Hi, we want a small folding camera drone to sell under our own brand, made for us under contract at about 100,000 a year. It's for walkers and travellers who won't carry a camera bag and don't want the registration that starts at 250 g. So the limit is 249 g on the scale, battery in, ready to fly. Folded, it has to go in a jacket pocket: 160 x 120 x 55 mm at most, propellers included. We'd like 0.46 hours of hover on a charge, and our sums assume it draws about 37 W.

Pictures sell it. The camera module is already chosen: a 1/1.28 inch sensor, body 14 x 11.6 mm, about 12 mm deep with its 11 mm lens, 4 g and 0.8 W. The picture must stay steady and level, anywhere from the horizon to straight down, while the aircraft tilts up to 25 degrees any way. It should find its own way home, and see obstacles ahead, behind and below. It carries nothing else. People will land it badly, so each of its ground contacts has to take 30 N upward, which is what we expect from a landing at 1 m/s. Dry weather only, 0 to 40 °C.

Owners must be able to change the battery without tools and a broken propeller with one small key. It charges over USB-C (leave room for a plug body of 12.35 x 6.5 mm) and records on a microSD card. We want to sell at about 700 dollars, so it can't cost more than 230 to build, packed. How it's made and who makes it is up to you.

**Design reasoning**

## What 28 minutes and 249 g demand

Hover needs 0.46 h x 37 W = 17.0 Wh. Two 3.85 V, 2,250 mAh pouch cells hold 7.7 x 2.25 = 17.3 Wh and weigh 70 g, more than a quarter of the aircraft. There is no room for a larger pack, so the propellers have to be efficient.

They are 130 mm across. In hover each takes 0.007 N m at 7,800 rpm, so the four take 4 x 0.007 x 817 = 23 W. The motors lose about 8 W more and the electronics take about 6 W, which makes 37 W. Propellers of 100 mm would allow shorter arms. But the power to hold up a given weight rises as the diameter falls: 23 x 1.3 = 30 W, 44 W in all, and 24 minutes.

The landing load of 30 N on one foot is 12 times the aircraft's weight. It sizes the arms and hinges; flight loads are far smaller.

## Arms that fold past each other

The rotors stand 149 mm apart fore and aft, which leaves 19 mm between their discs. That takes arms of 78 mm in front and 73 mm behind, longer than the 70 mm between their hinges, so the folded arms must overlap.

On one level, the rear hinge would have to stand outside the folded front motor: 39 + 9.4 + 3.9 = 52 mm from the centreline, on a body only 21 mm in half width. Such brackets cost mass we don't have. I use two levels instead. The front motor pods have their rims at 46 mm and swing 108 degrees rearward; the rear ones have theirs at 17 mm and swing 115 degrees forward. The owner lays the blades along the arms, then folds the rear pair and then the front pair. The high front pods need 36 mm legs, which also lift the camera off the ground; the rear pods need only stub feet.

Arms and covers are PA6-GF30, a beam about 8 mm wide with 0.9 mm walls, closed from below by the leg or foot cover. The front arm is weakest at its root screw, 13 mm from the hinge. The moment there is 30 N x 67.5 mm = 2.0 N m, and on a section modulus of about 43 mm³ that is 47 MPa. The root is therefore solid beside the wire channel.

## Hinges that press against their stops

A friction washer resists motion but doesn't press an arm on a stop, so the joint's play would remain in flight. Here a 0.9 mm wire spring presses a keyed follower on a fixed cam with two helical lobes. From 12 degrees beyond half travel the arm runs on to its stop, open or folded. There the spring gives about 28 N on a ramp that rises 1.4 mm in 53 degrees: 28 x 1.4 / 0.925 = 42 N mm. The rotor's peak reaction is 18 N mm. The ramps run on 11 degrees past the front stops and 7.5 past the rear ones, so wear and play don't unload them.

The pin's head and an E-clip close the spring force inside the cartridge, off the plastic frame. The front landing moment, 30 x 80.5 N mm, acts over the 10.9 mm between the pin's head and the cam's two hollow dowels. That gives 221 N, or about 22 MPa on each dowel's seat and 221 / (4.5 x 1.6) = 31 MPa on that of the pin's head.

## Rotor drive

Each motor is direct drive: a bought 13 x 3 mm stator and magnet ring with a 0.2 mm air gap, on our own base and bell. It is rated at 0.011 N m against 0.007 in hover, with 0.018 for 15 seconds. Thrust follows torque, so the peak lifts about 2.5 times the design weight. The 2 mm shaft runs in two 2 x 5 x 2.5 bearings. Blades swing on shoulder screws, fold without tools and are changed with a 1.3 mm hex key.

## A camera that stays level

Looking straight down with the nose 25 degrees up needs 115 degrees of downward pitch; a level view with the nose down needs 25 upward. The gimbal gives 125 and 35, and 33 of roll each way. Two axes would save a 2.5 g motor, but every yaw twitch of the aircraft would reach the picture. So there are three, with 25 degrees of yaw each way.

Getting about 25 g, at a 15 mm radius of gyration, to 300 degrees a second in 20 ms takes 0.025 x 0.015² x 262 = 1.5 mN m. The hollow-shaft motors are rated at 3. They have their own bearings, and their output flanges set the running gaps. The whole gimbal hangs on four silicone dampers, with an estimated bounce at 43 Hz against the rotors' 130 Hz.

## Body and battery tunnel

The battery could drop in from above, but its 35.8 mm width would leave 3 mm of rim on each side of a 42 mm waist. It slides in from the tail instead, so floor, roof and walls stay joined round it. Beside the rear hinges, cheek plates, a floor rib and a roof bar carry a landing across. Two spring latches hold the pack; a thumb and finger release it.

The frame is PC-ABS with 1.2 mm walls; top shell and belly are about 1 mm. The battery's shells and latches are flame-retardant PC-ABS.

## Boards, heat and wires

The motor board lies above the battery, the satellite board ahead of it and the main board in the belly. Six small cameras look ahead, behind and down, beside an ultrasonic height sensor. USB-C socket and card slot sit at the tail, where the battery's end is cut back for the plug.

Processor and radio give off 3.5 W into a die-cast sink, whose fins stand in a window of the belly. Seven bars, moulded with the belly, cross the window 0.9 mm below the fins and keep fingers off them. A heat sensor sits on the main board beside the processor.

Phase wires run inside the arms and round the knuckles. Folding pushes in 6.3 mm x 1.88 rad = 12 mm of wire; a free loop takes it up, and a rubber grommet grips beyond it. The camera's leads pass through the gimbal's hollow shafts.

## Processes for 100,000 a year

The cost aim rules out machined bodies. All shells, arms, gimbal links and blades are injection moulded, with draft, and with openings that lean 3 degrees where the mould's halves shut on each other. The frame needs three side slides but replaces a stack of brackets. At 400,000 cams and as many followers, milling helical lobes is too slow; metal injection moulding forms them directly. Hinge pins are headed, then grooved. Bases and bells are turned, because bearings and magnets need concentric seats. The camera housing is die-cast, to carry heat.

Motor electromagnetics, gimbal motors, cameras, cells, bearings, antennas, clips and the 60 plain screws are bought.

## Order of assembly and service

Motors go into the arms, then the covers and hinge cartridges. The front arms go into the frame from above and the rear ones from below, and two screws hold each cam. Motor board, gimbal, satellite board, nose and top shell follow. Then the main board is fitted and plugged from below, and sink and belly close it. The blades follow, and the battery slides in last. With the shells off, an arm comes off with its hinge once its wires are unsoldered and, in front, its antenna is unplugged; two screws and its plugs release the gimbal.

## Check against the brief

The model doesn't yet have every change called for below: it still has the 70 g cells, the front arms at their old height, an unchecked converter footprint, no charger, a battery cap too close to the USB-C plug, and fins too small for a long wait in the heat.

- **249 g:** missed. My estimate is 263 g before wires, so as it stands it needs registration. Thinner arm and shell walls would recover only a few grams. Cells of 56 g, less the wires' weight, would cure it, but hold only 17.3 x 56 / 70 = 13.8 Wh.
- **0.46 h at 37 W:** missed for the same reason. At 263 g hover takes about 40 W, which gives 26 minutes with no reserve. The lighter cells give 13.8 / 37 = 0.37 h at most. Would the buyer take 22 minutes, or rather 26 and registration? Either way the flight controller lands it by itself when two minutes of charge are left, since a descent from 120 m at 3 m/s takes 40 s. Those two minutes are part of the 22 or 26.
- **Folded size:** length and width are met at about 140 x 104 mm. The height is missed: the shell's top stands at 54 mm, but the rotor hubs reach 57 and a leaning blade tip about 59. The front arms and their pods must sit 5 mm lower: 59 - 55 = 4 mm, and 1 mm because the 59 is an estimate. Their clearance over the folded rear rotors, and that of the spinning front blades at the head's edge, has to be worked out.
- **Camera module and 25 degrees of tilt:** the module clears the housing's bosses by only 0.1 mm a side, so the castings' tolerance has to be worked out; the travel is met on all axes; steadiness is to be tested.
- **30 N at each foot:** hand sums give 47 MPa in the arm, 22 MPa at the dowels and 31 MPa at the pin's head; to be tested, with the hinge play.
- **40 °C:** missed on the ground, to be tested in flight. The fins have about 14 cm², so they depend on moving air, and a long wait on the ground is the worst case. In still air, at 10 W/m²K, the full 3.5 W would heat them up by 3.5 / (10 x 0.0014) = 250 K and burn a hand. So while the rotors stand still, the flight controller throttles processor and radio once the heat sensor reads 60 °C, and switches them off at 75. At 75 °C in air of 40 the fins shed only 10 x 0.0014 x 35 = 0.5 W, so a long wait ends with both switched off. Larger fins, or a lower power on the ground, have to be worked out. The fins end level with the belly, so the grille's bars reach 2 mm below it; they must be on in the flight test. The cold end, 0 °C, isn't shown: cold cells give less charge and voltage, so hover has to be tested there too.
- **Homing and obstacles:** to be tested. Motor current may disturb the compass by an estimated 0.5 µT an ampere. At the 20 A peak that is 10 µT, about half the earth's level field at middle latitudes, so a correction from the measured current has to be worked out.
- **Battery and propellers:** met. Each latch button moves 1.4 mm at up to 5.9 N, by hand; a 1.3 mm hex key undoes a blade's one screw.
- **USB-C and microSD:** the tail has room for both sockets, but barely for the plug. On a socket 3.2 mm high its body reaches 12.5 + 1.6 + 3.25 = 17.35 mm, and the battery cap's underside, at 17.6, can sink by 0.2; the cap must be cut back further. A charger that steps 5 V up to the two cells must be added; charging and recording are to be tested on the finished main board. Charging is limited to 5 V, 2 A.
- **230 dollars:** not costed; that needs quotes for parts, assembly and packing. Moulded structure, moulded hinge lobes, headed pins and bought motor sets serve it.
- **Other trade-offs:** the blades' trailing edge is 0.5 mm thick, which costs some efficiency; how much hover time that takes has to be measured. The core converter's footprint must be checked against its data sheet.

design.py (build123d, millimetres) builds the pieces and their assembly, and ends with product, the parts list, where each made piece names the folder of its shop programs. Its other words: bodies: what moves as one, the first standing still; joins: how the copies of a body hold; joints: a tree, each at 0 in the pose drawn; stops: copies that meet at the end of a range; followers: pushed along until they touch; springs: their two ends; cables: drawn only; order: each copy with the way it comes from, and how far; show: about six seconds of the product at work; yearly: how many are made in a year; spec: the ratings, loads, sizes and flows of such a product; drives: what moves each axis; tools: tool points with their payload; balances: it walks, flies, swims or balances. Part 1 of 3:

FILE: design.py
"""Folding camera quadcopter of the 249 g class. The nose points to -y; the aircraft's left side is +x."""
import math
from functools import cache

from build123d import *


# ---------------------------------------------------------------- general
WALL, DRAFT, BOSS_DRAFT, CAST_DRAFT, BOND = 1.0, 0.6, 1.0, 3.0, 0.05
STOUT = 1.2  # the frame's wall
SHUT_OFF, INSIDE_ROUND = 3.0, 0.5  # the lean of an opening where a mould's halves shut on each other, and the radius where two walls meet inside
PILOT, CLEAR, BOSS, HEAD_ROOM, TOWER = 1.25, 1.8, 3.4, 3.4, 5.4  # round the 1.6 thread-forming screws
M16 = 1.6
UP, DOWN, LEFT, RIGHT, AHEAD, ASTERN = (0, 0, 1), (0, 0, -1), (1, 0, 0), (-1, 0, 0), (0, -1, 0), (0, 1, 0)

# ---------------------------------------------------------------- fuselage
SEAM_LOW, SEAM_TOP, WAIST, BELLY_Z = 12.5, 45.5, 21.0, 6.5
SEAM_RISE = [(-26.5, 18), (8, SEAM_LOW)]  # y, z: the lower seam climbs toward the gimbal bay
BAY_EDGE = [(12, -22.4), (21, -26.9)]  # x, y: rear wall of the gimbal bay
WALL_END, HULL_FRONT = 67.0, -28.5
TAIL = [(WAIST, 60, 20), (20.2, 69.6, 4.5), (0, 71.7, 60)]  # x, y, corner radius
CROWN = [  # y, half width, top, fullness
    (-68, 23.8, 46.7, 6.0), (-66.2, 24.2, 47.7, 6.0), (-63.5, 24.7, 49.0, 5.0), (-59, 25.6, 50.5, 3.9), (-50, 27.4, 51.8, 3.1), (-36, 28.7, 52.9, 2.6), (-22, 29.3, 53.5, 2.4),
    (-11, 29.2, 53.8, 2.4), (-7, 28.3, 53.9, 2.3), (-3, 24.8, 54, 2.4), (1, 21.9, 54, 2.7), (6, 21.1, 54, 2.8), (25, 21.1, 53.7, 2.8),
    (45, 21.1, 52.4, 2.9), (58, 21.1, 50.9, 3.0), (65, 20.5, 49.7, 3.0), (68.3, 18.8, 48.8, 3.0), (70.1, 14.5, 47.9, 3.0), (71.1, 6, 46.9, 3.0)]
CROWN_ROOM = [
    (-68.5, 22.7, 45.4, 6.0), (-66.2, 23.2, 46.55, 6.0), (-63.5, 23.7, 47.9, 5.0), (-59, 24.6, 49.45, 3.9), (-50, 26.35, 50.8, 3.1), (-36, 27.6, 51.9, 2.6), (-22, 28.2, 52.5, 2.4),
    (-11.2, 28.1, 52.8, 2.4), (-7.6, 27.2, 52.9, 2.3), (-3.8, 23.9, 53, 2.4), (0.4, 21.0, 53, 2.7), (6, 20.05, 53, 2.8), (25, 20.05, 52.7, 2.8),
    (45, 20.05, 51.4, 2.9), (58, 20.05, 49.9, 3.0), (64.7, 19.4, 48.7, 3.0), (67.6, 17.8, 47.8, 3.0), (69.1, 13.8, 47.0, 3.0), (69.9, 6, 46.3, 3.0)]
CHEEK = [  # y, half width, height of the crease, half width and height where the flank leaves the lower wall
    (-69, 23.7, 39.0, 17.5, 35.0), (-60, 25.5, 38.4, 19.7, 33.6), (-50, 27.3, 37.4, 20.7, 29.5), (-38, 28.5, 36.4, 20.4, 25.5), (-28, 29.0, 35.0, 19.6, 24.8),
    (-21, 29.2, 33.8, 19.6, 26.6), (-14, 28.7, 33.4, 19.4, 27.2), (-9, 25.6, 33.2, 18.6, 27.6), (-4, 19.5, 33.2, 15.0, 28.0)]
SKIRT_EDGE = [(-70, 36.5), (-57, 36.5, 8), (-49.5, 32.6, 20), (-28.2, 24.8, 1), (-26.5, 18)]  # y, z
BELLY = [  # y, half width at the seam, bottom
    (-29, 20.6, 14.9), (-20, 20.6, 12.6), (-8, 20.55, 9.2), (6, 20.5, BELLY_Z), (30, 20.5, BELLY_Z), (50, 20.5, BELLY_Z), (62, 20.5, BELLY_Z), (73, 20.5, 8.2)]
BELLY_TUCK = 0.42
VENTS = [(40.3, 42.0, 12, 2.6), (32.6, 17, 11.5, 2.2)]  # y, z, length, height
SINK_WINDOW = (-9.2, 9.2, 11.9, 43.1, 1.5)  # the heat sink's fins stand in it, in the outside air
GRILLE, GRILLE_BARS = (4.5, 5.7, 1.4, 10.8), [27.5 + 4.45 * k for k in range(-3, 4)]  # bars that keep fingers off the hot fins: low and high face, width, half length; y of each

NOSE_FACE = [(0, -67.9, 60), (24.8, -65.3, 2), (26.4, -61.6)]
NOSE_BACK = [(0, -66.6, 60), (21.5, -64.2, 6), (26.4, -59.6)]
EYE_X, EYE_Z, EYE_RING, EYE_HOOD, EYE_FACE = 19.3, 42.5, 12.2, 8.6, -65.4
EYE_DISH, EYE_RIM = (11.2, 0.35), 9.6  # the hollow round each eye, and the rim that stands in it
EYE_PLAY = 0.3  # round each hood in the nose strip: it takes up what the two mouldings' eye distances differ by, and the adhesive fills it
BRIDGE_TOP, BRIDGE_LOW, INLET, CHIN_HALF = 47.4, 44.2, (10, 1.2), 15
CHIN_KNEE, CHIN_LEAN = 41, 36
STEREO_BAR = (-61.2, -60.0)  # y
EYE_BODY, EYE_BARREL, EYE_LONG = 5.0, 3.6, 2.5  # vision camera module
REAR_EYE_X, REAR_EYE_Z, REAR_EYE_Y = 9, 42.8, 70.7
DOWN_EYES, SONAR_Y, SONAR_D, LAMP = [8, 60], 52, 7.6, (-7, 8.7)

# ---------------------------------------------------------------- inside the fuselage
FLOOR_Z, ROOF_Z, DECK_Z, DECK_HALF, BULKHEAD_Y = 17.0, 40.1, 36.5, 15.5, -7.6
DECK = [(s * x, y) for s in (1, -1) for x, y in ((DECK_HALF, -60), (DECK_HALF, -24.9), (11.5, -22.9), (11.5, -14.5))[::s]]
FLOOR_BARS, SPINE = [(BULKHEAD_Y, 7), (15, 26), (46, 55), (63, 70.5)], 7  # the brackets' windows trim the bars
DECK_OPENING = (-9.2, 9.2, -55.5, -26.6, 3.5)  # the yaw motor passes up through it
BRACKETS, ROOF_SPINE = [(7.5, 14.5), (26.5, 33.5), (56, 62.4)], (-3, 62.4)
BAY_PLAY, GUIDE_PLAY, GUIDE_TOP, GUIDE_RAMP = 0.2, 0.25, 21.0, 7  # the battery runs between two spines, and between low guides that each begin with a ramp
GUIDES, CHEEK_PLATE, FLOOR_RIB = [(BULKHEAD_Y, 7), (15, 26)], (39.5, 46.5, 53.5), (47.2, 50.0, 14.2)
MOTOR_BOARD_Z, MOTOR_BOARD_SCREWS = 44.0, [(s * 15, y) for y in (11, 30) for s in (1, -1)]
MOTOR_BOARD = [(18, 7.5, 1), (18, 54, 2), (-18, 54, 2), (-18, 7.5, 1)]
SAT_BOARD_Z, SAT_BOARD_SCREWS, PATCH, PATCH_Y = 44.5, [(8, -17.5), (-8, -17.5)], 18, -4
SAT_BOARD = [(11.5, -20.5, 1), (11.5, 6, 1), (-11.5, 6, 1), (-11.5, -20.5, 1)]
MAIN_BOARD_SCREWS, SINK_SCREWS = [(0, -1.5), (10.8, 48.6), (-10.8, 48.6)], [(11, 18), (-11, 18), (0, 45.2)]
MAIN_BOARD = [(14, -5, 1), (14, 68.6, 1.5), (-14, 68.6, 1.5), (-14, -5, 1)]
MAIN_SOCKETS = {  # under the board, where they are plugged before the belly is closed
    "camera": (8, 8), "gimbal": (7.6, -2), "motors": (-7.6, -2), "satellite": (-10, 4), "front eyes": (11.2, 25.5), "rear eyes": (-11.2, 25.5)}
ANTENNA_SOCKET, SAT_SOCKET, SAT_POSTS, COMPASS = (11.4, 42.6), (4, -12.3), [(s * 8.6, BULKHEAD_Y - 1.2) for s in (1, -1)], (0, -18)
MOTOR_SOCKET, BATTERY_PADS, SIGNAL_PADS, PHASE_PADS = (-7.5, 9.9), (2.9, 28), 5.4, [(s * 7, y) for y in (9.8, 51.7) for s in (1, -1)]
BOARD = 0.8
MAIN_BOARD_Z = SEAM_LOW - BOARD
PROCESSOR, PROCESSOR_AT, CAN, CAN_AT, PAD, PAD_FREE = (12, 12, 1.1), (0, 25.5), (13, 9, 1.3), (0, 38), 0.5, (12, 9, 0.7)
HEAT_SENSOR, HEAT_SENSOR_AT = (0.8, 1.6, 0.5), (7.6, 18)  # between the processor and a boss of the heat sink
SINK_PLAN = [(13.6, 11.5, 2.5), (13.6, 39.6, 1.5), (8.9, 39.6, 0.6), (8.9, 43.6, 1), (2.4, 47.7, 2)]
SINK_PLATE, SINK_SEAT, SINK_FIN, SINK_FINS, FIN_PITCH = 1.2, 0.7, (1.4, 12.5, 42.5, 2.3), 7, 2.6
USB_X, CARD_X, PORT_Y = 8.0, -5.2, 70.0  # behind PORT_Y there is room for a USB-C plug's body, 12.35 x 6.5
GROMMET, GROMMET_BORE, FRONT_GROMMET, REAR_GROMMET = (2.7, 2.9, 1.3), 1.3, (12.3, 7.7), (16.6, 22)
BELLY_SCREWS, BELLY_SEAT = [(s * 17, y) for y in (3, 65.6) for s in (1, -1)], 10.8
SHELL_SCREWS = [(s * x, y, z) for x, y, z in ((11.5, -26.5, 44.5), (15.5, 59.2, 41.7)) for s in (1, -1)]  # x, y, z of the head's seat
PLUG, PLUG_Z, SHELF_LOW, PILASTER_X, SHELL_TABS = (12, 5), 31.5, 33.3, 19.4, (20.5, 46.5)

# ---------------------------------------------------------------- arms
# top, split: heights of the beam and of its cover's seam, at the root and at the pod; foot: thickness, width and offsets, above and at the floor
FRONT = dict(pivot=(23, -14.5), open=-29.8, fold=108, length=78.1, seat=34.5, up=1, pod=46.0, pod_low=35.8, lean=(-3.5, 4.1), neck=(34.8, 45.1), step=14.5, start=9.5, cable=1, twist=-30,
             top=(47.4, 48.0), split=(37.3, 39.0), cover=1.8, foot=((6.6, 12.4, 1.7, 0.6), (4.4, 10.0, 2.4, 1.3)))
REAR = dict(pivot=(27, 55.5), open=33.3, fold=-115, length=72.8, seat=23.5, up=-1, pod=17.2, pod_low=7.2, lean=(-2.7, 4.2), neck=(12.9, 21.6), step=9.4, start=9.4, cable=-1, twist=0,
            top=(24.0, 18.4), split=(14.0, 9.7), cover=2.4, foot=((5.0, 8.4, 4.4, -2.2), (4.0, 7.4, 4.7, -2.4)))
NECK_HALF, ARM_HALF, ARM_WALL, ARM_ROUND, FLARE, FLARE_HALF, CHANNEL_START = 3.6, 3.9, 0.9, 2.2, 17, 7.0, 10.4
ROOT_SCREW, POD_SCREW, LEG_SCREW = (13, 0.8), 11.5, (6.85, 0.9)
PIP = (12.8, 1.6, 0.35)  # the dot on the arm beside its pod: distance from the motor, diameter, height
POD_D, POD_BORE, POD_FLOOR, POD_PILOT = 18.8, 16.4, 1.2, 7.4
ANTENNA = (6, 0.8, 30)
LUG = [(15, 47.2), (33.0, 47.9, 6), (33.4, 57.5, 12), (29.4, 67.4, 4.5), (15, 67.8)]
LUG_HOOD = [(15, 47.1), (33.2, 47.8, 4.5), (33.7, 58.5, 14), (30.1, 67.5, 5), (15, 68)]
LUG_RIB = [(19.9, 42.4), (23.3, 45.6, 1.6), (23.3, 48.1), (19.9, 48.2)]
LUG_TOP, LUG_BOTTOM, SLOT_TOP, RIB_TOP, LUG_ROUND, LUG_BLEND = 28.0, 7.0, 21.9, 33, 2.6, (47.9, 62.4, 4.6)
RIB_STEP = (41.2, 0.35)  # the wall steps out a little ahead of the rib
CABLE_NOTCH = (52.7, 55.7)  # the rear motor's wires slide through it, under the floor

# hinge cartridge, heights from its seat
KNUCKLE_D, KNUCKLE_BORE, KNUCKLE_FLOOR, WELL_R = 10.0, 6.6, 1.4, 6.9
CAM_D, CAM_FACE, CAM_PLATE, CAM_TOP, CAM_EAR_R, CAM_EAR_ANGLE = 6.4, 10.1, 11.0, 11.8, 9.0, 120
CAM_DOWEL, DOWEL_PLAY, CAM_BOSS = (2.8, 1.8), 0.14, 4.8  # a hollow dowel under each ear takes the arm's side load off the screw
LOBE_HIGH, LOBE_TOP, LOBE_RAMP = 1.4, 12, 53  # the last two in degrees; the ramps begin 12 degrees from half travel and run on past either stop, so that they still press once the play is taken up
FOLLOWER_HIGH, KEY_WIDE, KEY_REACH, KEY_BELOW = 0.8, 1.6, 3.9, 1.0
PIN_D, PIN_HEAD, PIN_SUNK, PIN_PROUD, PIN_END, PIN_GROOVE, PIN_CLIP = 3.0, 5.2, 1.6, 0.3, 13.2, 2.3, 0.6
PIN_FLATS = 4.5  # the head's hexagon sits in the frame, so that the pin stands still and its clip doesn't rub on the cam
HINGE_SPRING = dict(wire=0.9, outer=6.0, active_coils=2.2, free_length=7.5)  # 27 to 30 N at the stop, 55 N on the crest: the arm leaves its stop at 0.07 N m, and passes the crest at 0.13

# ---------------------------------------------------------------- rotor drive, heights from the pod's rim
BELL_D, BELL_BORE, BELL_LOW, BELL_CEILING, BELL_TOP, BRIDGE_HALF, BELL_HUB, WINDOW_CORNER = 17.4, 15.8, 0.4, 4.6, 6.7, 2.6, 3.2, 1.1
BASE_D, BASE_LOW, BASE_TOP, BASE_PILOT, BASE_END, TUBE_D, TUBE_TOP, LAND_D = 15.0, -3.0, -1.2, 7.0, -3.8, 6.4, 3.8, 4.2
BASE_CIRCLE, BASE_ANGLES, LEAD_HOLE = 11.0, (0, 120, 240), (-5.4, 2.5)
SHIM = (3.0, 2.04, 0.2)  # it bears on the inner ring alone; picked by thickness to set the end play
SHAFT_D, SHAFT_RUN, SHAFT_PRESS, SHAFT_END, GROOVE_D, CLIP, CLIP_TOP = 2.0, 1.99, 2.02, -5.2, 1.5, 0.4, BASE_END - SHIM[2] - 0.02
BEARING = (2, 5, 2.5)  # MR52ZZ
UPPER_BEARING, LOWER_BEARING_TOP, SEAT_D, SLEEVE = TUBE_TOP - BEARING[2], BASE_END + BEARING[2], BEARING[1] + 0.03, (3.0, 2.1)
STATOR_D, STATOR_LOW, STATOR_HIGH, TEETH, POLES, MAGNET_BORE = 13.0, 0.5, 3.0, 9, 12, 13.4
BLADE_PIVOT, HUB_D, HUB_HIGH, HUB_FLOOR, SHOULDER_D, SCREW_HEAD, SCREW_SOCKET, SCREW_THREAD = 5.3, 5.9, 4.0, 2.5, 2.6, (3.5, 1.0), (1.3, 0.9), 2.0
BLADE_PLAY, THREAD_MOUTH = 0.15, 2.0
BLADE = [  # radius from the pivot, leading edge, trailing edge, pitch angle, height, thickness
    (1.4, 1.9, -1.9, 0, 2.0, 2.4), (4, 2.5, -2.4, 10, 1.9, 2.0), (7, 5.0, -4.0, 17, 1.7, 1.5), (10, 6.0, -6.4, 20, 1.1, 1.3), (15, 6.1, -8.8, 21, 0.5, 1.2),
    (30, 5.5, -8.4, 19, 0.1, 1.2), (45, 4.7, -7.3, 11, 0, 1.1), (52.3, 3.4, -7.4, 8, 0.1, 1.1), (56.6, 0, -8.0, 8, 0.4, 1.1), (59, -3.0, -8.3, 9, 0.9, 1.1)]
BLADE_LAND = 0.5  # the trailing edge is as thin as the mould fills
BLADE_CREST, BLADE_KNOTS = 0.35, [0, 0.07, 0.15, 0.27, 0.46, 0.68, 0.84, 0.94, 1]
CAMBER, BLADE_SWING, BLADE_STOW, STOW_OUT = 0.035, (-74, 129), (104, -73), 8
ROTORS = [  # name, arm, side, sense seen from above, where it has stopped, how its two blades hang
    ("front left", FRONT, 1, -1, -130, (2.5, 9)), ("front right", FRONT, -1, 1, -51, (3, 0)), ("rear left", REAR, 1, 1, -54, (0, -1.5)), ("rear right", REAR, -1, -1, -110, (-5, -17))]

# ---------------------------------------------------------------- gimbal, from the crossing of its roll and pitch axes
GIMBAL, YAW_Y = (0, -49.6, 18.0), 4.0
CAMERA_R, CAMERA_HALF, CAMERA_WALL, TUBE_OUT, TUBE_FACE, TUBE_BORE = 11.1, 9.5, 1.1, 15.6, -11.3, 13.2
RING_D, RING_BORE, RING_FACE, RING_SPIGOT, WINDOW = 14.6, 12.2, -12.1, (TUBE_BORE - 0.06, 1.2), (8.2, 0.5)
CAMERA_SCREWS, CAMERA_SEAT, CAMERA_TAP, CAMERA_FINS = [(5.2, 7.7), (-5.2, -7.7)], 1.3, (3.4, 4.4), [-0.8, 2.2, 5.2]
SENSOR, LENS_D, HUB_SEAT = (14, 11.6, 5.4), 11, 7.3  # camera module
YOKE_R, YOKE_IN, YOKE_OUT, YOKE_BAR, YOKE_CORNER, DOME = 7.2, 10.0, 16.4, (13.7, 16.9), 9.0, (11.6, 6.6, 1.6)
DRIVE_D, DRIVE_LONG, DRIVE_FLAT, DRIVE_SCREW = 12.0, 4.4, 5.6, 4.0  # gimbal motor
FLANGE_D, FLANGE, FLANGE_SCREW, HUB, HUB_FLAT, HUB_LONG = 10.0, 1.5, 3.75, 4.2, 1.8, 3.0  # each link sits on its motor's flange, which sets the running gap
HUB_BORE = 3.0  # the camera's plug, 2.5 x 1.2 in section, passes it end on
STOP_R, STOP_HALF = 5.85, 7  # the flange's stop lug: its reach, and half its width in degrees
YAW_RANGE, ROLL_RANGE, PITCH_RANGE, GIMBAL_SPEED = (-25, 25), (-33, 33), (-125, 35), 300
IDLER = (4, 7, 2.5)  # MR74ZZ
IDLER_PIN = dict(shank=3.99, bore=3.2, head=4.7, shank_long=YOKE_IN + WALL + IDLER[2] - HUB_SEAT, head_long=0.6)
IDLER_SLEEVE = (3.16, HUB_BORE)
YAW_ARM_R, YAW_ARM_LEG, YAW_ARM_TOP, WIRE_GROOVE = 7.1, (17.4, 23.9), (14.4, 17.0), (3.6, 1.3)  # the arm has 1.5 of sway under the deck
YAW_PEG, MOUNT_FLOOR = (6.2, 7.5, 1.9), 1.5
MOUNT_Z, DAMPER_SPAN, DAMPER_NECK, DAMPER_D, DAMPER_WAIST, DAMPER_BORE = 43.5, (12.4, 10), 3.0, 4.6, 2.5, 1.4
DAMPERS = [(s * DAMPER_SPAN[0], GIMBAL[1] + YAW_Y + t * DAMPER_SPAN[1]) for t in (-1, 1) for s in (1, -1)]

PACK_HALF, PACK_Z, PACK_Y, PACK_WALL, PACK_TAPER, PACK_LEAD = 17.9, (17.2, 39.8), (-6.5, WALL_END + 0.2), 1.0, 0.5, (2.8, 1.0)
CELL, CELL_Y, CELL_PAD = (32, 56, 9.1), -1.1, (8, 16, 0.5)
LATCH_Z, LATCH_Y, LATCH_TRAVEL, CATCH_Y, CATCH_X, BUTTON_X = (29.2, 37.5), (57.2, 67.1), 1.4, 60.2, 18.3, 23.0
LATCH_IN, LATCH_TAB, LATCH_SEATS, LATCH_SPRING_Y, LATCH_ROUND = 13.35, (15.85, 68.4), (11.9, 17.0), 64.6, 0.7
LATCH_SPRING = dict(wire=0.35, outer=2.6, active_coils=6, free_length=6.8)  # under the button: 3.2 N, and 5.9 N pressed
PACK_BOARD = [(15.5, -9.8, 1), (15.5, -0.9, 1), (10.3, -0.9, 0.6), (10.3, 9.8, 1.5)]  # from the key; it is wider below the latches
PACK_BOARD_Y, PACK_SCREWS, KEY_D, KEY_Z, KEY_SEAT = 64.6, [(7.6, 30), (-7.6, 30)], 6.0, 28.5, 69.9
CELL_TABS, PACK_TERMINALS, PACK_SIGNALS = [(x, z) for x in (-2.6, 2.6) for z in (25.5, 31.5)], [(7.9, 35.6), (-13.2, 22.4)], (-7.6, 36.6)
CHARGE_LIGHTS, CHARGE_LIGHT_Z = (-4.5, -1.5, 1.5, 4.5), 35
VESTIGE = 0.4  # the cap's underside stands this much higher than the case's, so that the stub of its gate clears the frame's floor


# ================================================================ features
def spot(axis, u, v, w):
    return Vector({"z": (u, v, w), "y": (u, w, v), "x": (w, u, v)}[axis])


def mirrored(half):
    """A whole outline from its half at +x."""
    return [*half, *((-p[0], *p[1:]) for p in half[::-1] if p[0])]


def rectangle(u0, u1, v0, v1, r=0):
    return [(u0, v0, r), (u1, v0, r), (u1, v1, r), (u0, v1, r)]


def outline(corners, w, inset=0.0, axis="z"):
    """A closed wire through corners (u, v, radius), moved inward by inset, at w along the axis."""
    flat = [Vector(p[0], p[1]) for p in corners]
    sense = math.copysign(1, sum(a.cross(b).Z for a, b in zip(flat, flat[1:] + flat[:1])))
    bends = []
    for k, p in enumerate(flat):
        a, b = (p - flat[k - 1]).normalized(), (flat[(k + 1) % len(flat)] - p).normalized()
        p += Vector(-a.Y - b.Y, a.X + b.X) * (sense * inset / (1 + a.dot(b)))
        r, turn = corners[k][2] if len(corners[k]) > 2 else 0, math.atan2(a.cross(b).Z, a.dot(b))
        r = r and max(r - inset * sense * math.copysign(1, turn), 0.2)
        leg = r * math.tan(abs(turn) / 2)
        bends.append([p - a * leg, p + (b - a).normalized() * (r / math.cos(turn / 2) - r), p + b * leg] if r else [p])
    bends = [[spot(axis, p.X, p.Y, w) for p in bend] for bend in bends]
    edges = []
    for bend, following in zip(bends, bends[1:] + bends[:1]):
        edges += [Edge.make_three_point_arc(*bend)] if len(bend) > 1 else []
        edges += [Edge.make_line(bend[-1], following[0])] if (bend[-1] - following[0]).length > 1e-6 else []
    return Wire(edges)


def pad(corners, w0, w1, draft=DRAFT, axis="z", inset=0.0):
    """The outline extruded from w0 to w1; it narrows toward w1 by the draft."""
    if not draft:
        return Solid.extrude(Face(outline(corners, w0, inset, axis)), spot(axis, 0, 0, w1 - w0))
    return Solid.make_loft([outline(corners, w0, inset, axis), outline(corners, w1, inset + abs(w1 - w0) * math.tan(math.radians(draft)), axis)], ruled=True)


def block(x0, x1, y0, y1, z0, z1):
    return pad(rectangle(x0, x1, y0, y1), z0, z1, 0)


def post(at, d, w0, w1, draft=0.0, axis="z"):
    """A round boss or hole from w0 to w1; it narrows toward w1 by the draft."""
    base, high = Plane(spot(axis, *at, w0), z_dir=spot(axis, 0, 0, w1 - w0)), abs(w1 - w0)
    return Solid.make_cone(d / 2, d / 2 - high * math.tan(math.radians(draft)), high, base) if draft else Solid.make_cylinder(d / 2, high, base)


def pilot(at, mouth, end, axis="z"):
    """The cored hole for a thread-forming screw."""
    return post(at, PILOT + 0.1, mouth, end, BOSS_DRAFT, axis)


def turned(profile, axis="z"):
    """The profile (radius, place along the axis, corner radius), revolved."""
    face = Face(outline(profile, 0, axis="y"))
    solid = Solid.revolve(face, 360, Axis.Z)
    return {"z": solid, "y": solid.rotate(Axis.X, -90), "x": solid.rotate(Axis.Y, 90)}[axis]


def rounded(room, way, slope=0.5):
    """A room whose floor, the faces that look toward way, runs into its walls with a radius."""
    floor = room.faces().filter_by(lambda face: face.normal_at().dot(Vector(way)) > slope)
    walls = room.faces().filter_by(lambda face: abs(face.normal_at().dot(Vector(way))) < slope)
    return room.fillet(INSIDE_ROUND, [edge for edge in floor.edges() if edge in walls.edges()])


def cut(*tools):
    add(list(tools), mode=Mode.SUBTRACT)


def keep(tool):
    add(tool, mode=Mode.INTERSECT)


def pair(shape):
    """A feature on the left side, and its twin on the right."""
    return [shape, shape.mirror(Plane.YZ)]


def polar(r, angle, about=(0, 0)):
    return about[0] + r * math.cos(math.radians(angle)), about[1] + r * math.sin(math.radians(angle))


def even(rows, count):
    """Rows at even steps, on curves that pass through the given ones and never overshoot them."""
    steps = [math.hypot(b[0] - a[0], b[1] - a[1]) for a, b in zip(rows, rows[1:])]
    rates = [[(v - u) / h for u, v in zip(a, b)] for a, b, h in zip(rows, rows[1:], steps)]
    slopes = [rates[0], *([2 * p * q / (p + q) if p * q > 0 else 0 for p, q in zip(a, b)] for a, b in zip(rates, rates[1:])), rates[-1]]
    out = []
    for i in range(count):
        s, k = i * sum(steps) / (count - 1), 0
        while k < len(steps) - 1 and s > steps[k]:
            s, k = s - steps[k], k + 1
        t, h = s / steps[k], steps[k]
        out.append([(1 + 2 * t) * (1 - t) ** 2 * a + t * (1 - t) ** 2 * h * p + t * t * (3 - 2 * t) * b + t * t * (t - 1) * h * q
                    for a, b, p, q in zip(rows[k], rows[k + 1], slopes[k], slopes[k + 1])])
    return out


def curve(points):
    return Edge.make_spline([Vector(p) for p in points], parameters=list(range(len(points))))


def arch(y, half, base, crest, full):
    """A section across y: a superellipse on a straight base."""
    fine = [(half * math.copysign(abs(math.cos(t)) ** (2 / full), math.cos(t)), abs(math.sin(t)) ** (2 / full)) for t in (k * math.pi / 600 for k in range(601))]
    run = [0]
    for a, b in zip(fine, fine[1:]):
        run.append(run[-1] + math.hypot((b[0] - a[0]) / half, 0.8 * (b[1] - a[1])))
    points = []
    for i in range(17):
        s = run[-1] * i / 16
        k = min(sum(r <= s for r in run), 600)
        x, h = (a + (b - a) * (s - run[k - 1]) / (run[k] - run[k - 1]) for a, b in zip(fine[k - 1], fine[k]))
        points.append((x * (1 - 0.012 * h), y, base + (crest - base) * h * (0 < i < 16)))
    return Wire([curve(points), Edge.make_line(points[-1], points[0])])


def between(a, b, share):
    return [[u + (v - u) * share for u, v in zip(p, q)] for p, q in zip(a, b)]


# ================================================================ fuselage
@cache
def crown(depth):
    """The top shell's skin at depth 0, and its inside at depth 1."""
    return Solid.make_loft([arch(y, half, SEAM_TOP - 0.8 - 0.1 * depth, top, full) for y, half, top, full in even(between(CROWN, CROWN_ROOM, depth), 48)])


def crown_height(x, y):
    """The middle of the top shell's wall."""
    a, b = next((a, b) for a, b in zip(between(CROWN, CROWN_ROOM, 0.4), between(CROWN, CROWN_ROOM, 0.4)[1:]) if b[0] > y)
    _, half, top, full = between([a], [b], (y - a[0]) / (b[0] - a[0]))[0]
    return SEAM_TOP - 0.8 + (top - SEAM_TOP + 0.8) * (1 - abs(x / half) ** full) ** (1 / full)


def crown_slope(x, y):
    return (crown_height(x - 1, y) - crown_height(x + 1, y), crown_height(x, y - 1) - crown_height(x, y + 1), 2)


@cache
def cheeks(depth):
    """The wide head of the frame, at a depth under its skin."""
    def section(y, half, crease, low_half, low):
        side = [(low_half - 0.8 * depth - 2, low + 0.8 * depth - 2.2), (half - 0.5 - depth, crease + 0.45 * depth, 3.2 - depth), (half - depth + 0.05, SEAM_TOP + 1 + depth)]
        return outline(mirrored(side), y, axis="y")
    return Solid.make_loft([section(*row) for row in even(CHEEK, 18)])


@cache
def keel(depth):
    """The belly, at a depth under its skin."""
    def section(y, half, bottom):
        (y0, z0), (y1, z1) = SEAM_RISE
        seam = max(z0 + (z1 - z0) * (y - y0) / (y1 - y0), z1)
        side = [(half - 1.08 * depth + BELLY_TUCK * (z - seam), z, r) for z, r in ((bottom + depth, 3.6 - depth), (seam + 2 + depth, 0))]
        return outline(mirrored(side), y, axis="y")
    return Solid.make_loft([section(*row) for row in even(BELLY, 16)])


def behind(line, inset=0.0, draft=0.0):
    """All that lies behind a line across the nose."""
    return pad(mirrored([*line, (40, line[-1][1] + 18), (40, 90)]), SEAM_TOP + 12, 20, draft, inset=inset - 12 * math.tan(math.radians(draft)))


def chin_skin(depth):
    """The chin is flush with the nose strip, and leans back under its knee."""
    plan = mirrored([*NOSE_FACE, (26.4, -40)])
    return pad(plan, SEAM_TOP, 35, DRAFT, inset=0.1 + depth) & pad(mirrored([NOSE_FACE[0], (40, -63.7), (40, -30)]), CHIN_KNEE + 5, 35, CHIN_LEAN, inset=1.1 * depth - 5 * math.tan(math.radians(CHIN_LEAN)))


def hull(inset=0.0, top=SEAM_TOP, low=SEAM_LOW - 1, front=HULL_FRONT, draft=0.8):
    """The waist; its walls lean in toward the belly."""
    return pad(mirrored([(WAIST, front), *TAIL]), top, low, draft, inset=inset + (SEAM_TOP - top) * math.tan(math.radians(0.8)))


def under_seam():
    (y0, z0), (y1, z1) = SEAM_RISE
    return pad([(y0 - 10, z0 + 10 * (z0 - z1) / (y1 - y0)), (y1, z1), (100, z1), (100, -20), (y0 - 10, -20)], -60, 60, 0, "x")


def under_skirt():
    return pad([*SKIRT_EDGE, (SKIRT_EDGE[-1][0] + 0.1, 0), (SKIRT_EDGE[0][0], 0)], -40, 40, 0, "x")


def spectacles():
    """The nose strip seen from the front."""
    r = EYE_RING / 2
    return mirrored([(9.5, BRIDGE_LOW, 6), (EYE_X - 4.1, EYE_Z - r, 6), (EYE_X + r, EYE_Z - r, r - 0.1), (EYE_X + r, EYE_Z + r, r - 0.1), (14, EYE_Z + r, 30), (7, BRIDGE_TOP, 30)])


def cam_ears(arm):
    return [polar(CAM_EAR_R, arm["open"] + arm["fold"] / 2 + s * CAM_EAR_ANGLE, arm["pivot"]) for s in (1, -1)]


def swept(arm, z0, z1):
    """The room that an arm's neck sweeps, widening from z0 to z1; its two flanks are the stops, open and folded."""
    first, last = sorted((arm["open"], arm["open"] + arm["fold"]))
    a, b = polar(NECK_HALF, first - 90, arm["pivot"]), polar(NECK_HALF, last + 90, arm["pivot"])
    plan = [a, polar(17, first, a), polar(20, (first + last) / 2, arm["pivot"]), polar(17, last, b), b]
    return pad(plan, z0, z1, -DRAFT, inset=abs(arm["neck"][0] - z0) * math.tan(math.radians(DRAFT)))


@cache
def lug(z0, z1, depth=0.0, hood=False):
    """A rear hinge lug from z0 to its rounded end at z1; the upper one slopes away from the wall, the lower one rises toward the tail."""
    way = math.copysign(1, z1 - z0)
    end = Plane((WAIST, LUG[0][1], z1 - way * depth), z_dir=(0.03, 0.09 * (way < 0), way))
    solid = pad(LUG_HOOD if hood else LUG, z0, z1 + way, 0.8, inset=depth).split(end, Keep.BOTTOM)
    edges = solid.faces().sort_by(Axis.Z)[-1 if way > 0 else 0].edges()
    return solid.fillet(LUG_ROUND - depth, [e for e in edges if e.center().X > WAIST])


def bracket_core(y0, y1):
    """The room under a bracket; it widens down to its window in the floor. A latch's barb springs into the rear one."""
    return pad(rectangle(SPINE, 26, y0, y1), ROOF_Z + STOUT, SEAM_LOW - 2, -SHUT_OFF) & hull(0.5, low=SEAM_LOW - 3)


def taper(y):
    """By how much each face of the battery has drawn in at y."""
    return (PACK_Y[1] - y) * math.tan(math.radians(PACK_TAPER))


def bay(depth=0.0):
    """The battery's way between the floor's spine and the roof's, which follow its taper; depth reaches into them."""
    front, rear = BULKHEAD_Y - depth, PORT_Y + 12
    side = [(y, z + way * (BAY_PLAY + depth - taper(y))) for z, way in zip(PACK_Z, (-1, 1)) for y in (front, rear)[::-way]]
    return pad(side, -SPINE, SPINE, 0, "x")


def guide(y0, y1):
    """A ledge along the wall that centres the battery; its ramp faces the tail."""
    face = [(PACK_HALF + GUIDE_PLAY - taper(y), y) for y in (y0, y1 - GUIDE_RAMP)]
    return pad([(WAIST + 1, y0), *face, (PILASTER_X + 0.1, y1), (WAIST + 1, y1)], FLOOR_Z - STOUT + 0.1, GUIDE_TOP) & hull(0.5)


def chamber():
    """The room between the gimbal bay and the battery; its front and sides lean in where it rises into the head."""
    half, front, low, top = 19.6, HULL_FRONT - 2, SEAM_LOW - 2, FRONT["seat"] - 0.5
    return pad(rectangle(-half, half, front, BULKHEAD_Y - 0.9), low, top) & pad(rectangle(-half, half, front, 0), low, top, SHUT_OFF, inset=-0.6)


def under_deck():
    """The room under the gimbal's deck; it widens downward."""
    return pad(DECK, DECK_Z, DECK_Z + WALL / 2, 0) + pad(DECK, DECK_Z, SEAM_LOW, -SHUT_OFF)


def across_bay(back, r=0):
    """An outline whose front edge is the rear wall of the gimbal bay."""
    (x0, y0), (x1, y1) = BAY_EDGE
    return mirrored([(x0, y0, r), (x1 + 4, y1 + 4 * (y1 - y0) / (x1 - x0)), *back])


def vent(y, z, long, high):
    return pad(rectangle(y - long / 2, y + long / 2, z - high / 2, z + high / 2, high * 0.4), 24, 19, 2.0, "x", -0.1)


def latch_notch():
    return block(18, 24, CATCH_Y + 2.7, WALL_END + 1, LATCH_Z[0] - 0.4, LATCH_Z[1] + 0.4)


def lug_blend():
    """The upper lug runs out into the wall."""
    y0, y1, r = LUG_BLEND
    x, z = WAIST - 0.3, LUG_TOP - 0.4
    blend = pad([(x - 0.5, z - 2), (x + r + 0.3, z - 2), (x + r + 0.3, z), (x, z + 0.1, r), (x, z + r + 0.6), (x - 0.5, z + r + 0.6)], y0, y1, 0, "y")
    return blend & pad([(x - 1, y0), (LUG_RIB[-2][0] - 0.3, y0), (x + r + 1, y0 + 3), (x + r + 1, y1), (x - 1, y1)], 20, 40, 0)


def hexagon(at, flats, angle, z0, z1):
    return pad([polar(flats / math.sqrt(3), angle + 60 * k, at) for k in range(6)], z0, z1, 0)


def dowel_seat(at, mouth, way):
    """The seat of a cam's hollow dowel, and the cored hole behind it."""
    d, deep = CAM_DOWEL
    return post(at, d + DOWEL_PLAY, mouth - way * 0.1, mouth + way * (deep + 0.1)) + pilot(at, mouth + way * deep, mouth + way * (deep + 4.1))


def make_top_shell():
    with BuildPart() as shell:
        add(crown(0))
        cut(crown(1))
        keep(behind(NOSE_BACK) & block(-40, 40, -80, 80, SEAM_TOP, 56))
        for x, y, seat in SHELL_SCREWS:
            add(post((x, y), BOSS, seat + WALL, 56, -DRAFT).split(Plane((x, y, crown_height(x, y)), z_dir=crown_slope(x, y)), Keep.BOTTOM))
            cut(pilot((x, y), seat + WALL, seat + 5.6))
        for y in SHELL_TABS:  # they locate the shell in the frame
            add(pair(pad([(18.7, SEAM_TOP - 1.2), (19.7, SEAM_TOP - 1.2), (19.7, SEAM_TOP), (20.4, SEAM_TOP), (20.1, crown_height(20.1, y)), (18.65, crown_height(18.65, y))], y - 2, y + 2, 0, "y")))
    return shell.part


def pairs(*shapes):
    return [twin for shape in shapes for twin in pair(shape)]


def shell_towers():
    """Place, foot and screw seat of the towers that the top shell stands on."""
    return [((x, y), DECK_Z if y < 0 else ROOF_Z, seat) for x, y, seat in SHELL_SCREWS]


def front_well():
    """The room round a front knuckle, and the slot that its arm swings in."""
    return [post(FRONT["pivot"], 2 * WELL_R - 0.1, FRONT["seat"], SEAM_TOP + 1, -BOSS_DRAFT), swept(FRONT, FRONT["seat"], SEAM_TOP + 1)]


def make_frame():
    inside, within = hull(0.5), lug(SEAM_LOW - 2, LUG_TOP - 0.2, WALL / 2)
    front_ear, rear_ear = sorted(cam_ears(REAR), key=lambda at: at[1])
    inner_ear, outer_ear = cam_ears(FRONT)
    belly_bosses = MAIN_BOARD_SCREWS + SINK_SCREWS + BELLY_SCREWS
    windows, pilasters = [bracket_core(*ends) for ends in BRACKETS], pad(rectangle(PILASTER_X, 30, 0, 70), SEAM_LOW - 1, 45, -0.5)
    with BuildPart() as frame:
        # skin: the waist, the head with its skirt round the gimbal, the upper lugs and the ribs ahead of them
        add(hull())
        add(cheeks(0) & behind(NOSE_BACK) & block(-40, 40, -80, 0, 0, SEAM_TOP))
        rib = pad(LUG_RIB, SEAM_LOW - 1, RIB_TOP + 4, 0).split(Plane((WAIST, 0, RIB_TOP), z_dir=(2.2, 0, 1)), Keep.BOTTOM)
        step = pad(rectangle(19.9, WAIST + RIB_STEP[1] - 0.3, RIB_STEP[0], LUG_RIB[-1][1] - 0.1), SLOT_TOP - 2, RIB_TOP + 0.6, 0)
        add(pair(lug(SEAM_LOW - 1, LUG_TOP - 1) + lug(SLOT_TOP + 0.1, LUG_TOP, hood=True) + rib + step + lug_blend()))

        # rooms: head, chamber, battery tunnel, lugs
        cut(cheeks(STOUT) & pad(rectangle(-40, 40, -80, -24), SEAM_TOP + 1, 15))
        tunnel = hull(STOUT, SEAM_TOP + 1, FLOOR_Z - 0.5, BULKHEAD_Y - 1.3) + hull(STOUT + 0.1, FLOOR_Z - 0.5, SEAM_LOW - 2, BULKHEAD_Y - 3.7, -DRAFT)
        cut(tunnel + chamber() + (hull(STOUT, SEAM_TOP + 1, FRONT["seat"] - 0.6) & block(-30, 30, -26, 0, 0, 60)))
        cut(block(-WAIST, WAIST, WALL_END, 80, LUG_TOP, 50) + pad(rectangle(-WAIST, WAIST, WALL_END, 80), LUG_TOP, FLOOR_Z))
        rear_wall = pad(rectangle(0, WAIST + 1, WALL_END - WALL, 80), SEAM_LOW - 3, LUG_TOP, -DRAFT)
        cut(under_skirt(), *pairs(lug(SEAM_LOW - 2, LUG_TOP - 0.2, STOUT) - hull(low=SEAM_LOW - 3) - rear_wall, *(window - pilasters for window in windows)))

        # chin with its air inlet; the gimbal's deck and the rear wall of its bay
        chin = (block(-CHIN_HALF, CHIN_HALF, -70, -59, DECK_Z, BRIDGE_LOW) & chin_skin(0)) - (chin_skin(1.2) & block(-20, 20, -70, -50, DECK_Z + STOUT, 50))
        chin -= [pad(spectacles(), -70, -55, 0, "y", -BOND) - behind(NOSE_BACK), block(-INLET[0] / 2, INLET[0] / 2, -70, -62, BRIDGE_LOW - INLET[1], 50)]
        deck = pad(DECK, DECK_Z, DECK_Z + STOUT, 0)
        deck += pair(block(CHIN_HALF, 30, -70, SKIRT_EDGE[1][0], DECK_Z, DECK_Z + STOUT) & cheeks(0.5) & behind(NOSE_BACK))
        deck -= [pad(rectangle(*DECK_OPENING), 30, 40, 0), *(post(at, DAMPER_NECK, 30, 40) for at in DAMPERS)]
        wall = pad(across_bay([(BAY_EDGE[1][0] + 4, BAY_EDGE[1][1] - 0.75), (BAY_EDGE[0][0] + 0.2, BAY_EDGE[0][1] + STOUT)]), SEAM_LOW, DECK_Z + 0.5, -0.5)
        add(deck + chin + (wall & (chamber() + under_deck())))

        # front hinges: a wall round each knuckle and two bosses for its cam
        add(pair((post(FRONT["pivot"], 2 * (WELL_R + 1.4), SHELF_LOW, SEAM_TOP, BOSS_DRAFT) & inside & pad(rectangle(0, 30, -30, BULKHEAD_Y - 0.05), SHELF_LOW, 50, BOSS_DRAFT))
                 + [post(inner_ear, CAM_BOSS + 0.2, SHELF_LOW, SEAM_TOP, DRAFT), post(outer_ear, CAM_BOSS + 0.7, 26, SEAM_TOP, BOSS_DRAFT) & cheeks(0.5)]))
        add(pairs(pad(rectangle(18.3, 25, BULKHEAD_Y - 0.9, BULKHEAD_Y + 1.6), FLOOR_Z - 0.5, SEAM_TOP) & inside,
                  post(inner_ear, CAM_BOSS + 0.2, SHELF_LOW, FLOOR_Z - 0.5, -DRAFT) & block(0, 30, BULKHEAD_Y - 0.5, 0, 0, 50)))
        cut(*pairs(*front_well(), pad(rectangle(13, 18, -16.6, -12.8), 39.5, SEAM_TOP + 1, -2)))

        # floor: a spine and four bars, a rib between the rear hinges, bosses for the main board and the belly
        bars = [(block(-25, 25, y0 - 0.5 * (y0 < 0), y1, FLOOR_Z - STOUT, FLOOR_Z) & inside) - pairs(*windows) for y0, y1 in FLOOR_BARS]
        floor = block(-SPINE, SPINE, BULKHEAD_Y - 0.5, PORT_Y, FLOOR_Z - STOUT, FLOOR_Z + 1) + bars
        floor += pad(rectangle(-25, 25, *FLOOR_RIB[:2]), FLOOR_Z - 0.5, FLOOR_RIB[2]) & inside
        add(floor + [post(at, BOSS, SEAM_LOW, FLOOR_Z - 0.5, -BOSS_DRAFT) for at in belly_bosses])

        # rear hinges: the seat, webbed to the wall, two bosses for the cam, the slot
        web = pad(rectangle(WAIST - 1, REAR["pivot"][0], REAR["pivot"][1] - 3.6, rear_ear[1] - 1), REAR["seat"] + 0.1, 30, -BOSS_DRAFT)
        add(pairs((post(REAR["pivot"], PIN_HEAD + 2.6, REAR["seat"], 30, -BOSS_DRAFT) + web) & within,
                  pad(rectangle(WAIST - 1.3, 40, rear_ear[1] - CAM_BOSS / 2, 75), SEAM_LOW, 30, -BOSS_DRAFT) & within & block(0, 40, 0, WALL_END - 0.5, 0, 40),
                  (post(front_ear, CAM_BOSS, SEAM_LOW, 30, -DRAFT) & within) - (inside & block(0, 30, 40, 60, FLOOR_Z - 0.5, 40))))
        cut(*pairs(swept(REAR, SLOT_TOP, SEAM_LOW - 2), post(REAR["pivot"], KNUCKLE_D + 0.6, SLOT_TOP - 1, REAR["seat"], BOSS_DRAFT)))

        # roof: three bars on pilasters tie the walls, and their spine keeps the leads off the battery
        brackets = [window & (pilasters + block(0, 30, 0, 70, ROOF_Z, 45)) for window in windows]
        brackets[2] += windows[2] & pad(rectangle(CATCH_X + 0.2, 30, CATCH_Y + 0.45, 70), SEAM_LOW, ROOF_Z + 0.5, -DRAFT)
        add([bay(STOUT) & block(-SPINE, SPINE, *ROOF_SPINE, 30, 50), *(pad(rectangle(-9, 9, y0, y1), ROOF_Z + STOUT, ROOF_Z - 1, -SHUT_OFF) & block(-SPINE, SPINE, 0, 70, 30, 50) for y0, y1 in BRACKETS)])
        # the battery's guides; beside the rear hinges they rise to the roof, and carry a landing into it; posts for the boards and the top shell
        (start, full, ramp), end = CHEEK_PLATE, BRACKETS[2][0] + 0.5
        plate = pad([(WAIST + 1, start), (PILASTER_X + 0.1, start), *((PACK_HALF + GUIDE_PLAY - taper(y), y) for y in (full, ramp)), (CATCH_X + 0.4, end), (WAIST + 1, end)], FLOOR_Z - STOUT + 0.1, ROOF_Z + 0.3)
        mouth = pad([(WAIST + 1, BRACKETS[2][1] - 0.4), (CATCH_X + 0.2, BRACKETS[2][1] - 0.4), (CATCH_X + 0.2, WALL_END - 3), (PILASTER_X - 0.2, WALL_END), (WAIST + 1, WALL_END)], FLOOR_Z - STOUT + 0.1, ROOF_Z + 0.3)
        add(pairs(*brackets, *(ledge - windows for ledge in (*(guide(*ends) for ends in GUIDES), plate & inside, mouth & inside)), post(SAT_POSTS[0], 2.2, SHELF_LOW - 0.5, SAT_BOARD_Z, BOSS_DRAFT)))
        cut(bay() & block(-SPINE, SPINE, BULKHEAD_Y + 0.35, 90, 0, 50))
        add([*(post(at, BOSS + 0.2, ROOF_Z + 0.5, MOTOR_BOARD_Z, BOSS_DRAFT) for at in MOTOR_BOARD_SCREWS), *(post(at, BOSS + 0.2, DECK_Z + 0.5, SAT_BOARD_Z, BOSS_DRAFT) for at in SAT_BOARD_SCREWS),
             *(post(at, TOWER + 0.4, low + 0.5, seat + WALL, BOSS_DRAFT) for at, low, seat in shell_towers())])

        # screw holes, and the seats of the hinge pins' heads
        cut(*(pilot(at, SEAM_LOW - 0.1, FLOOR_Z + 0.8) for at in belly_bosses), *(pilot(at, SAT_BOARD_Z + 0.1, ROOF_Z - 0.1) for at in MOTOR_BOARD_SCREWS + SAT_BOARD_SCREWS),
            *(post(at, HEAD_ROOM + 0.2, low - 0.1, seat, BOSS_DRAFT) + post(at, CLEAR, low, 50) for at, low, seat in shell_towers()),
            *pairs(*(dowel_seat(at, SEAM_TOP, -1) for at in cam_ears(FRONT)), *(dowel_seat(at, SEAM_LOW, 1) for at in cam_ears(REAR)),
                   *(hexagon(arm["pivot"], PIN_FLATS + 0.1, arm["open"] + arm["fold"] / 2, arm["seat"] + arm["up"], arm["seat"] - arm["up"] * (PIN_SUNK + 0.2)) for arm in (FRONT, REAR))))

        # vents; notches for the rear motors' wires, the latch buttons and the battery plug; the bay of the USB-C socket and the microSD card; the lower seam
        cut(*pair(pad(rectangle(WAIST - 3, WAIST + 1, *CABLE_NOTCH), SEAM_LOW - 0.1, FLOOR_Z - STOUT, 2)))
        cut(*pairs(*(vent(*row) for row in VENTS), latch_notch()), block(-PLUG[0] / 2 - BOND, PLUG[0] / 2 + BOND, BULKHEAD_Y - 2, BULKHEAD_Y + 1, PLUG_Z - PLUG[1] / 2, 40),
            block(CARD_X - 6.2, USB_X + 6.4, 68, 75, 10, FLOOR_Z - STOUT), block(-WAIST, WAIST, PORT_Y, 75, 10, FLOOR_Z + 1))
        cut(under_seam() - [post(at, BOSS + 0.4, SEAM_LOW, 20) for at in MAIN_BOARD_SCREWS[:1] + BELLY_SCREWS[:2]])
    return frame.part


def belly_plan(inset=0.0):
    """Closes the belly at the gimbal bay and at the tail."""
    return pad(across_bay([(BAY_EDGE[1][0] + 4, 52), (WAIST + 0.6, 62, 20), (TAIL[1][0] - 0.3, TAIL[1][1] - 0.4, 4.1), (12.5, PORT_Y - 0.1, 20)], inset), 19, 4, 1.0, inset=inset - 0.11)


def port_notches():
    """The USB-C socket overhangs the belly's rim; under the microSD card the rim gives way to the fingernail that pushes it."""
    return [block(USB_X - 4.8, USB_X + 4.8, 68, 75, SEAM_LOW - 0.25, SEAM_LOW + 1), block(CARD_X - 5, CARD_X + 5, 68, 75, SEAM_LOW - 1.2, SEAM_LOW + 1)]


def make_belly_cover():
    with BuildPart() as cover:
        add(keel(0) & belly_plan())
        add(pair(lug(SEAM_LOW + 1, LUG_BOTTOM)) + pair(pad(LUG_RIB, SEAM_LOW + 1, LUG_BOTTOM + 2, 0).split(Plane((WAIST, 0, LUG_BOTTOM + 2.2), z_dir=(1, 0, -1.4)), Keep.BOTTOM)))
        cut(rounded(keel(WALL) & belly_plan(WALL), DOWN, 0.1))
        cut(*pair(lug(SEAM_LOW + 2, LUG_BOTTOM, WALL)), *(p for at in cam_ears(REAR) for p in pair(post(at, 4.7, 14, SEAM_LOW - 2.6))))
        keep(under_seam())
        # screw towers, and the windows of the heat sink and the downward sensors
        within = (belly_plan(0.5) & keel(0.5)) + lug(SEAM_LOW + 2, LUG_BOTTOM, 0.5)
        add(pairs(*(post(at, TOWER, SEAM_LOW, 4, -BOSS_DRAFT) & within for at in BELLY_SCREWS[::2])))
        # the grille's bars; the heat sink's window is cut down to their upper face
        low, high, wide, half = GRILLE
        add([pad(rectangle(-half, half, y - wide / 2, y + wide / 2), BELLY_Z + WALL / 2, low, 2) for y in GRILLE_BARS])
        cut(*(post(at, HEAD_ROOM, BELLY_SEAT, 4, -BOSS_DRAFT) + post(at, CLEAR, 5, 20) for at in BELLY_SCREWS),
            pad(rectangle(*SINK_WINDOW), high, 9, -DRAFT), *(post((0, y), EYE_BARREL + 0.6, 5, 9.5) for y in DOWN_EYES), post((0, SONAR_Y), SONAR_D + 0.6, 5, 9), post(LAMP, 3.0, 5, 9), *port_notches())
    return cover.part

def make_nose_strip():
    with BuildPart() as strip:
        add(pad(spectacles(), -57, -69, DRAFT, "y", -0.05))
        keep(behind(NOSE_FACE))
        cut(behind(NOSE_BACK, -0.02), *pair(post((EYE_X, EYE_Z), EYE_HOOD + 2 * BOND, -70, -55, axis="y")))
        dish = post((EYE_X, EYE_Z), EYE_DISH[0] + 0.4, -70, -60, 2, "y") - post((EYE_X, EYE_Z), EYE_RIM - 0.3, -70, -60, -2, "y")
        cut(*pair(dish - behind(NOSE_FACE, EYE_DISH[1])))
    return strip.part


def make_stereo_bracket():
    """It holds the two forward cameras parallel; their dark hoods show in the nose strip."""
    with BuildPart() as bracket:
        add(pad(rectangle(-EYE_X, EYE_X, EYE_Z - 2.5, EYE_Z + 2.5), STEREO_BAR[1], STEREO_BAR[0], 0, "y"))
        add(pair(post((EYE_X, EYE_Z), EYE_HOOD + 2 * BOND - EYE_PLAY + 0.06, STEREO_BAR[1], EYE_FACE, 0.5, "y")))
        seat = EYE_FACE + 0.4 + EYE_LONG
        cut(*pair(post((EYE_X, EYE_Z), EYE_BARREL + 0.1, -70, -55, axis="y")), *pair(post((EYE_X, EYE_Z), 6.4, EYE_FACE - 0.01, EYE_FACE + 0.45, 70, "y")))
        cut(*pair(pad(rectangle(EYE_X - 2.55, EYE_X + 2.55, EYE_Z - 2.55, EYE_Z + 2.55, 0.8), seat, -55, 0, "y")))
    return bracket.part


def tail_plan(inset=0.0):
    return pad(mirrored([(WAIST, 40), *TAIL]), 50, 10, 0, inset=inset + 0.1)


def make_rear_bezel():
    with BuildPart() as bezel:
        add(pad(rectangle(-22, 22, ROOF_Z, SEAM_TOP - 0.02), WALL_END + BOND, 73, DRAFT, "y"))
        keep(tail_plan())
        add(pair(block(17.7, 18.9, WALL_END - 2.2, WALL_END + 0.5, ROOF_Z + 0.6, SEAM_TOP - 0.6)))
        cut(block(-14, 14, 60, REAR_EYE_Y - EYE_LONG, 30, 50), *pair(post((REAR_EYE_X, REAR_EYE_Z), EYE_BARREL + 0.1, 60, 75, axis="y")))
    return bezel.part


def make_light_guide():
    with BuildPart() as guide:
        add(turned([(0, -WALL), (1.47, -WALL), (1.47, 0), (2.3, 0), (2.3, 1), (1.5, 1), (1.3, 3), (0, 3)]))
    return guide.part


def make_heat_sink():
    """z = 0 is the face on the processor's thermal pad; the radio's pad lies in a shallow seat."""
    thick, y0, y1, high = SINK_FIN
    with BuildPart() as sink:
        add(pad(mirrored(SINK_PLAN), 0, -SINK_PLATE, CAST_DRAFT))
        add([post(at, 4.6, 0, PROCESSOR[2] + PAD, 5) for at in SINK_SCREWS])
        add([pad(rectangle(x - thick / 2, x + thick / 2, y0, y1, 0.6), -SINK_PLATE, -SINK_PLATE - high, 4) for x in (FIN_PITCH * (k - (SINK_FINS - 1) / 2) for k in range(SINK_FINS))])
        cut(Pos(*CAN_AT) * pad(rectangle(-CAN[0] / 2, CAN[0] / 2, -CAN[1] / 2 - 0.2, CAN[1] / 2 + 0.2, 0.5), 0, PROCESSOR[2] - CAN[2], 10))
        cut(*(post(at, HEAD_ROOM, -SINK_PLATE, -SINK_SEAT, 6) + post(at, CLEAR, -3, 3) for at in SINK_SCREWS))
    return sink.part


def make_wire_grommet():
    """Nitrile rubber; it grips an arm's wires where they stop moving, so that folding pulls on no solder joint."""
    wide, high, long = GROMMET
    with BuildPart() as grommet:
        add(pad(rectangle(-wide / 2, wide / 2, -high / 2, high / 2, 0.6), 0, long, 0))
        cut(post((0, 0), GROMMET_BORE, -1, 2))
    return grommet.part


def bare_board(corners, holes):
    with BuildPart() as board:
        add(pad(corners, 0, BOARD, 0))
        cut(*(post(at, CLEAR, -1, 2) for at in holes))
    return board.part


def make_main_board():
    return bare_board(MAIN_BOARD, MAIN_BOARD_SCREWS + SINK_SCREWS)


def make_motor_board():
    return bare_board(MOTOR_BOARD, MOTOR_BOARD_SCREWS)


def make_satellite_board():
    return bare_board(SAT_BOARD, SAT_BOARD_SCREWS)


def make_battery_board():
    return bare_board(mirrored(PACK_BOARD), [(x, z - KEY_Z) for x, z in PACK_SCREWS])


# ================================================================ arms: x runs from the hinge to the motor, z is the product's
def arm_place(arm, side):
    return Pos(side * arm["pivot"][0], arm["pivot"][1]) * Rot(0, 0, arm["open"] if side > 0 else 180 - arm["open"])


def motor_heading(arm, side):
    """A front motor is twisted in its pod, to leave room for the leg's screw."""
    angle = arm["open"] + arm["twist"]
    return angle if side > 0 else 180 - angle


def motor_place(arm, side):
    """The pod's rim; the rotor leans a little outward and back."""
    x, y = polar(arm["length"], arm["open"], arm["pivot"])
    return Pos(side * x, y, arm["pod"]) * Rot(arm["lean"][0], side * arm["lean"][1], 0) * Rot(0, 0, motor_heading(arm, side))


def hinge_place(arm, side, angle):
    return Pos(side * arm["pivot"][0], arm["pivot"][1], arm["seat"]) * Rot(0, 0, angle if side > 0 else 180 - angle) * Rot(0 if arm["up"] > 0 else 180, 0, 0)


def seam_at(arm, x):
    a, b = arm["split"]
    return a + (b - a) * min((x - arm["start"]) / (arm["length"] - 14 - arm["start"]), 1)


def beam_at(arm, x):
    """Half width and top of the beam, which flares and dips into the pod."""
    a, b = arm["top"]
    flare = max(x - arm["length"] + FLARE, 0)
    dip = min(flare / 8, 1)
    top = a + (b - a) * (x - arm["step"]) / (arm["length"] - FLARE - arm["step"])
    return ARM_HALF + (FLARE_HALF - ARM_HALF) * (flare / (FLARE - 5.2)) ** 2, top + (arm["pod"] - 0.8 - top) * dip * dip * (3 - 2 * dip)


def beam(arm, x0, x1, depth=0.0, way=1):
    """The arm's beam (way 1) or its cover (way -1), at a depth under the skin; it runs on past their seam."""
    def section(x):
        half, top = beam_at(arm, x)
        seam = seam_at(arm, x)
        if way < 0:
            return outline(mirrored([(half - depth + 0.06, seam + 1 + depth), (half - depth - 0.15, seam - arm["cover"] + depth, 1.5 - depth)]), x, axis="x")
        if depth:
            top = min(top, arm["neck"][1] + max(x - arm["step"] - 2.5, 0) * 0.6 + 9 * (arm["step"] < CHANNEL_START))
        return outline(mirrored([(half - depth + 0.03, seam - 1 - depth), (half - depth - 0.25, top - depth, ARM_ROUND - depth)]), x, axis="x")
    return Solid.make_loft([section(x0 + (x1 - x0) * k / 21) for k in range(22)])


def under_arm(arm, x0=None):
    """All that lies under the seam between an arm and its cover."""
    x0, x1 = x0 or arm["start"], arm["length"] - 14
    return pad([(x0, seam_at(arm, x0)), (x1, arm["split"][1]), (120, arm["split"][1]), (120, -20), (x0, -20)], -30, 30, 0, "y")


def cover_screws(arm):
    return [(ROOT_SCREW[0], -arm["cable"] * ROOT_SCREW[1]), (arm["length"] - POD_SCREW, 0)]


def seat_of(arm):
    return arm_place(arm, 1).inverse() * motor_place(arm, 1)


def knuckle_bore(arm):
    """The hinge's bore with two keyways, open toward the cam."""
    floor, mouth = (arm["seat"] + arm["up"] * h for h in (KNUCKLE_FLOOR, CAM_PLATE + 1))
    keys = pad(rectangle(-KEY_WIDE / 2 - 0.05, KEY_WIDE / 2 + 0.05, -KEY_REACH - 0.05, KEY_REACH + 0.05), floor, mouth, -0.5)
    return post((0, 0), KNUCKLE_BORE - 0.1, floor, mouth, -0.5) + keys
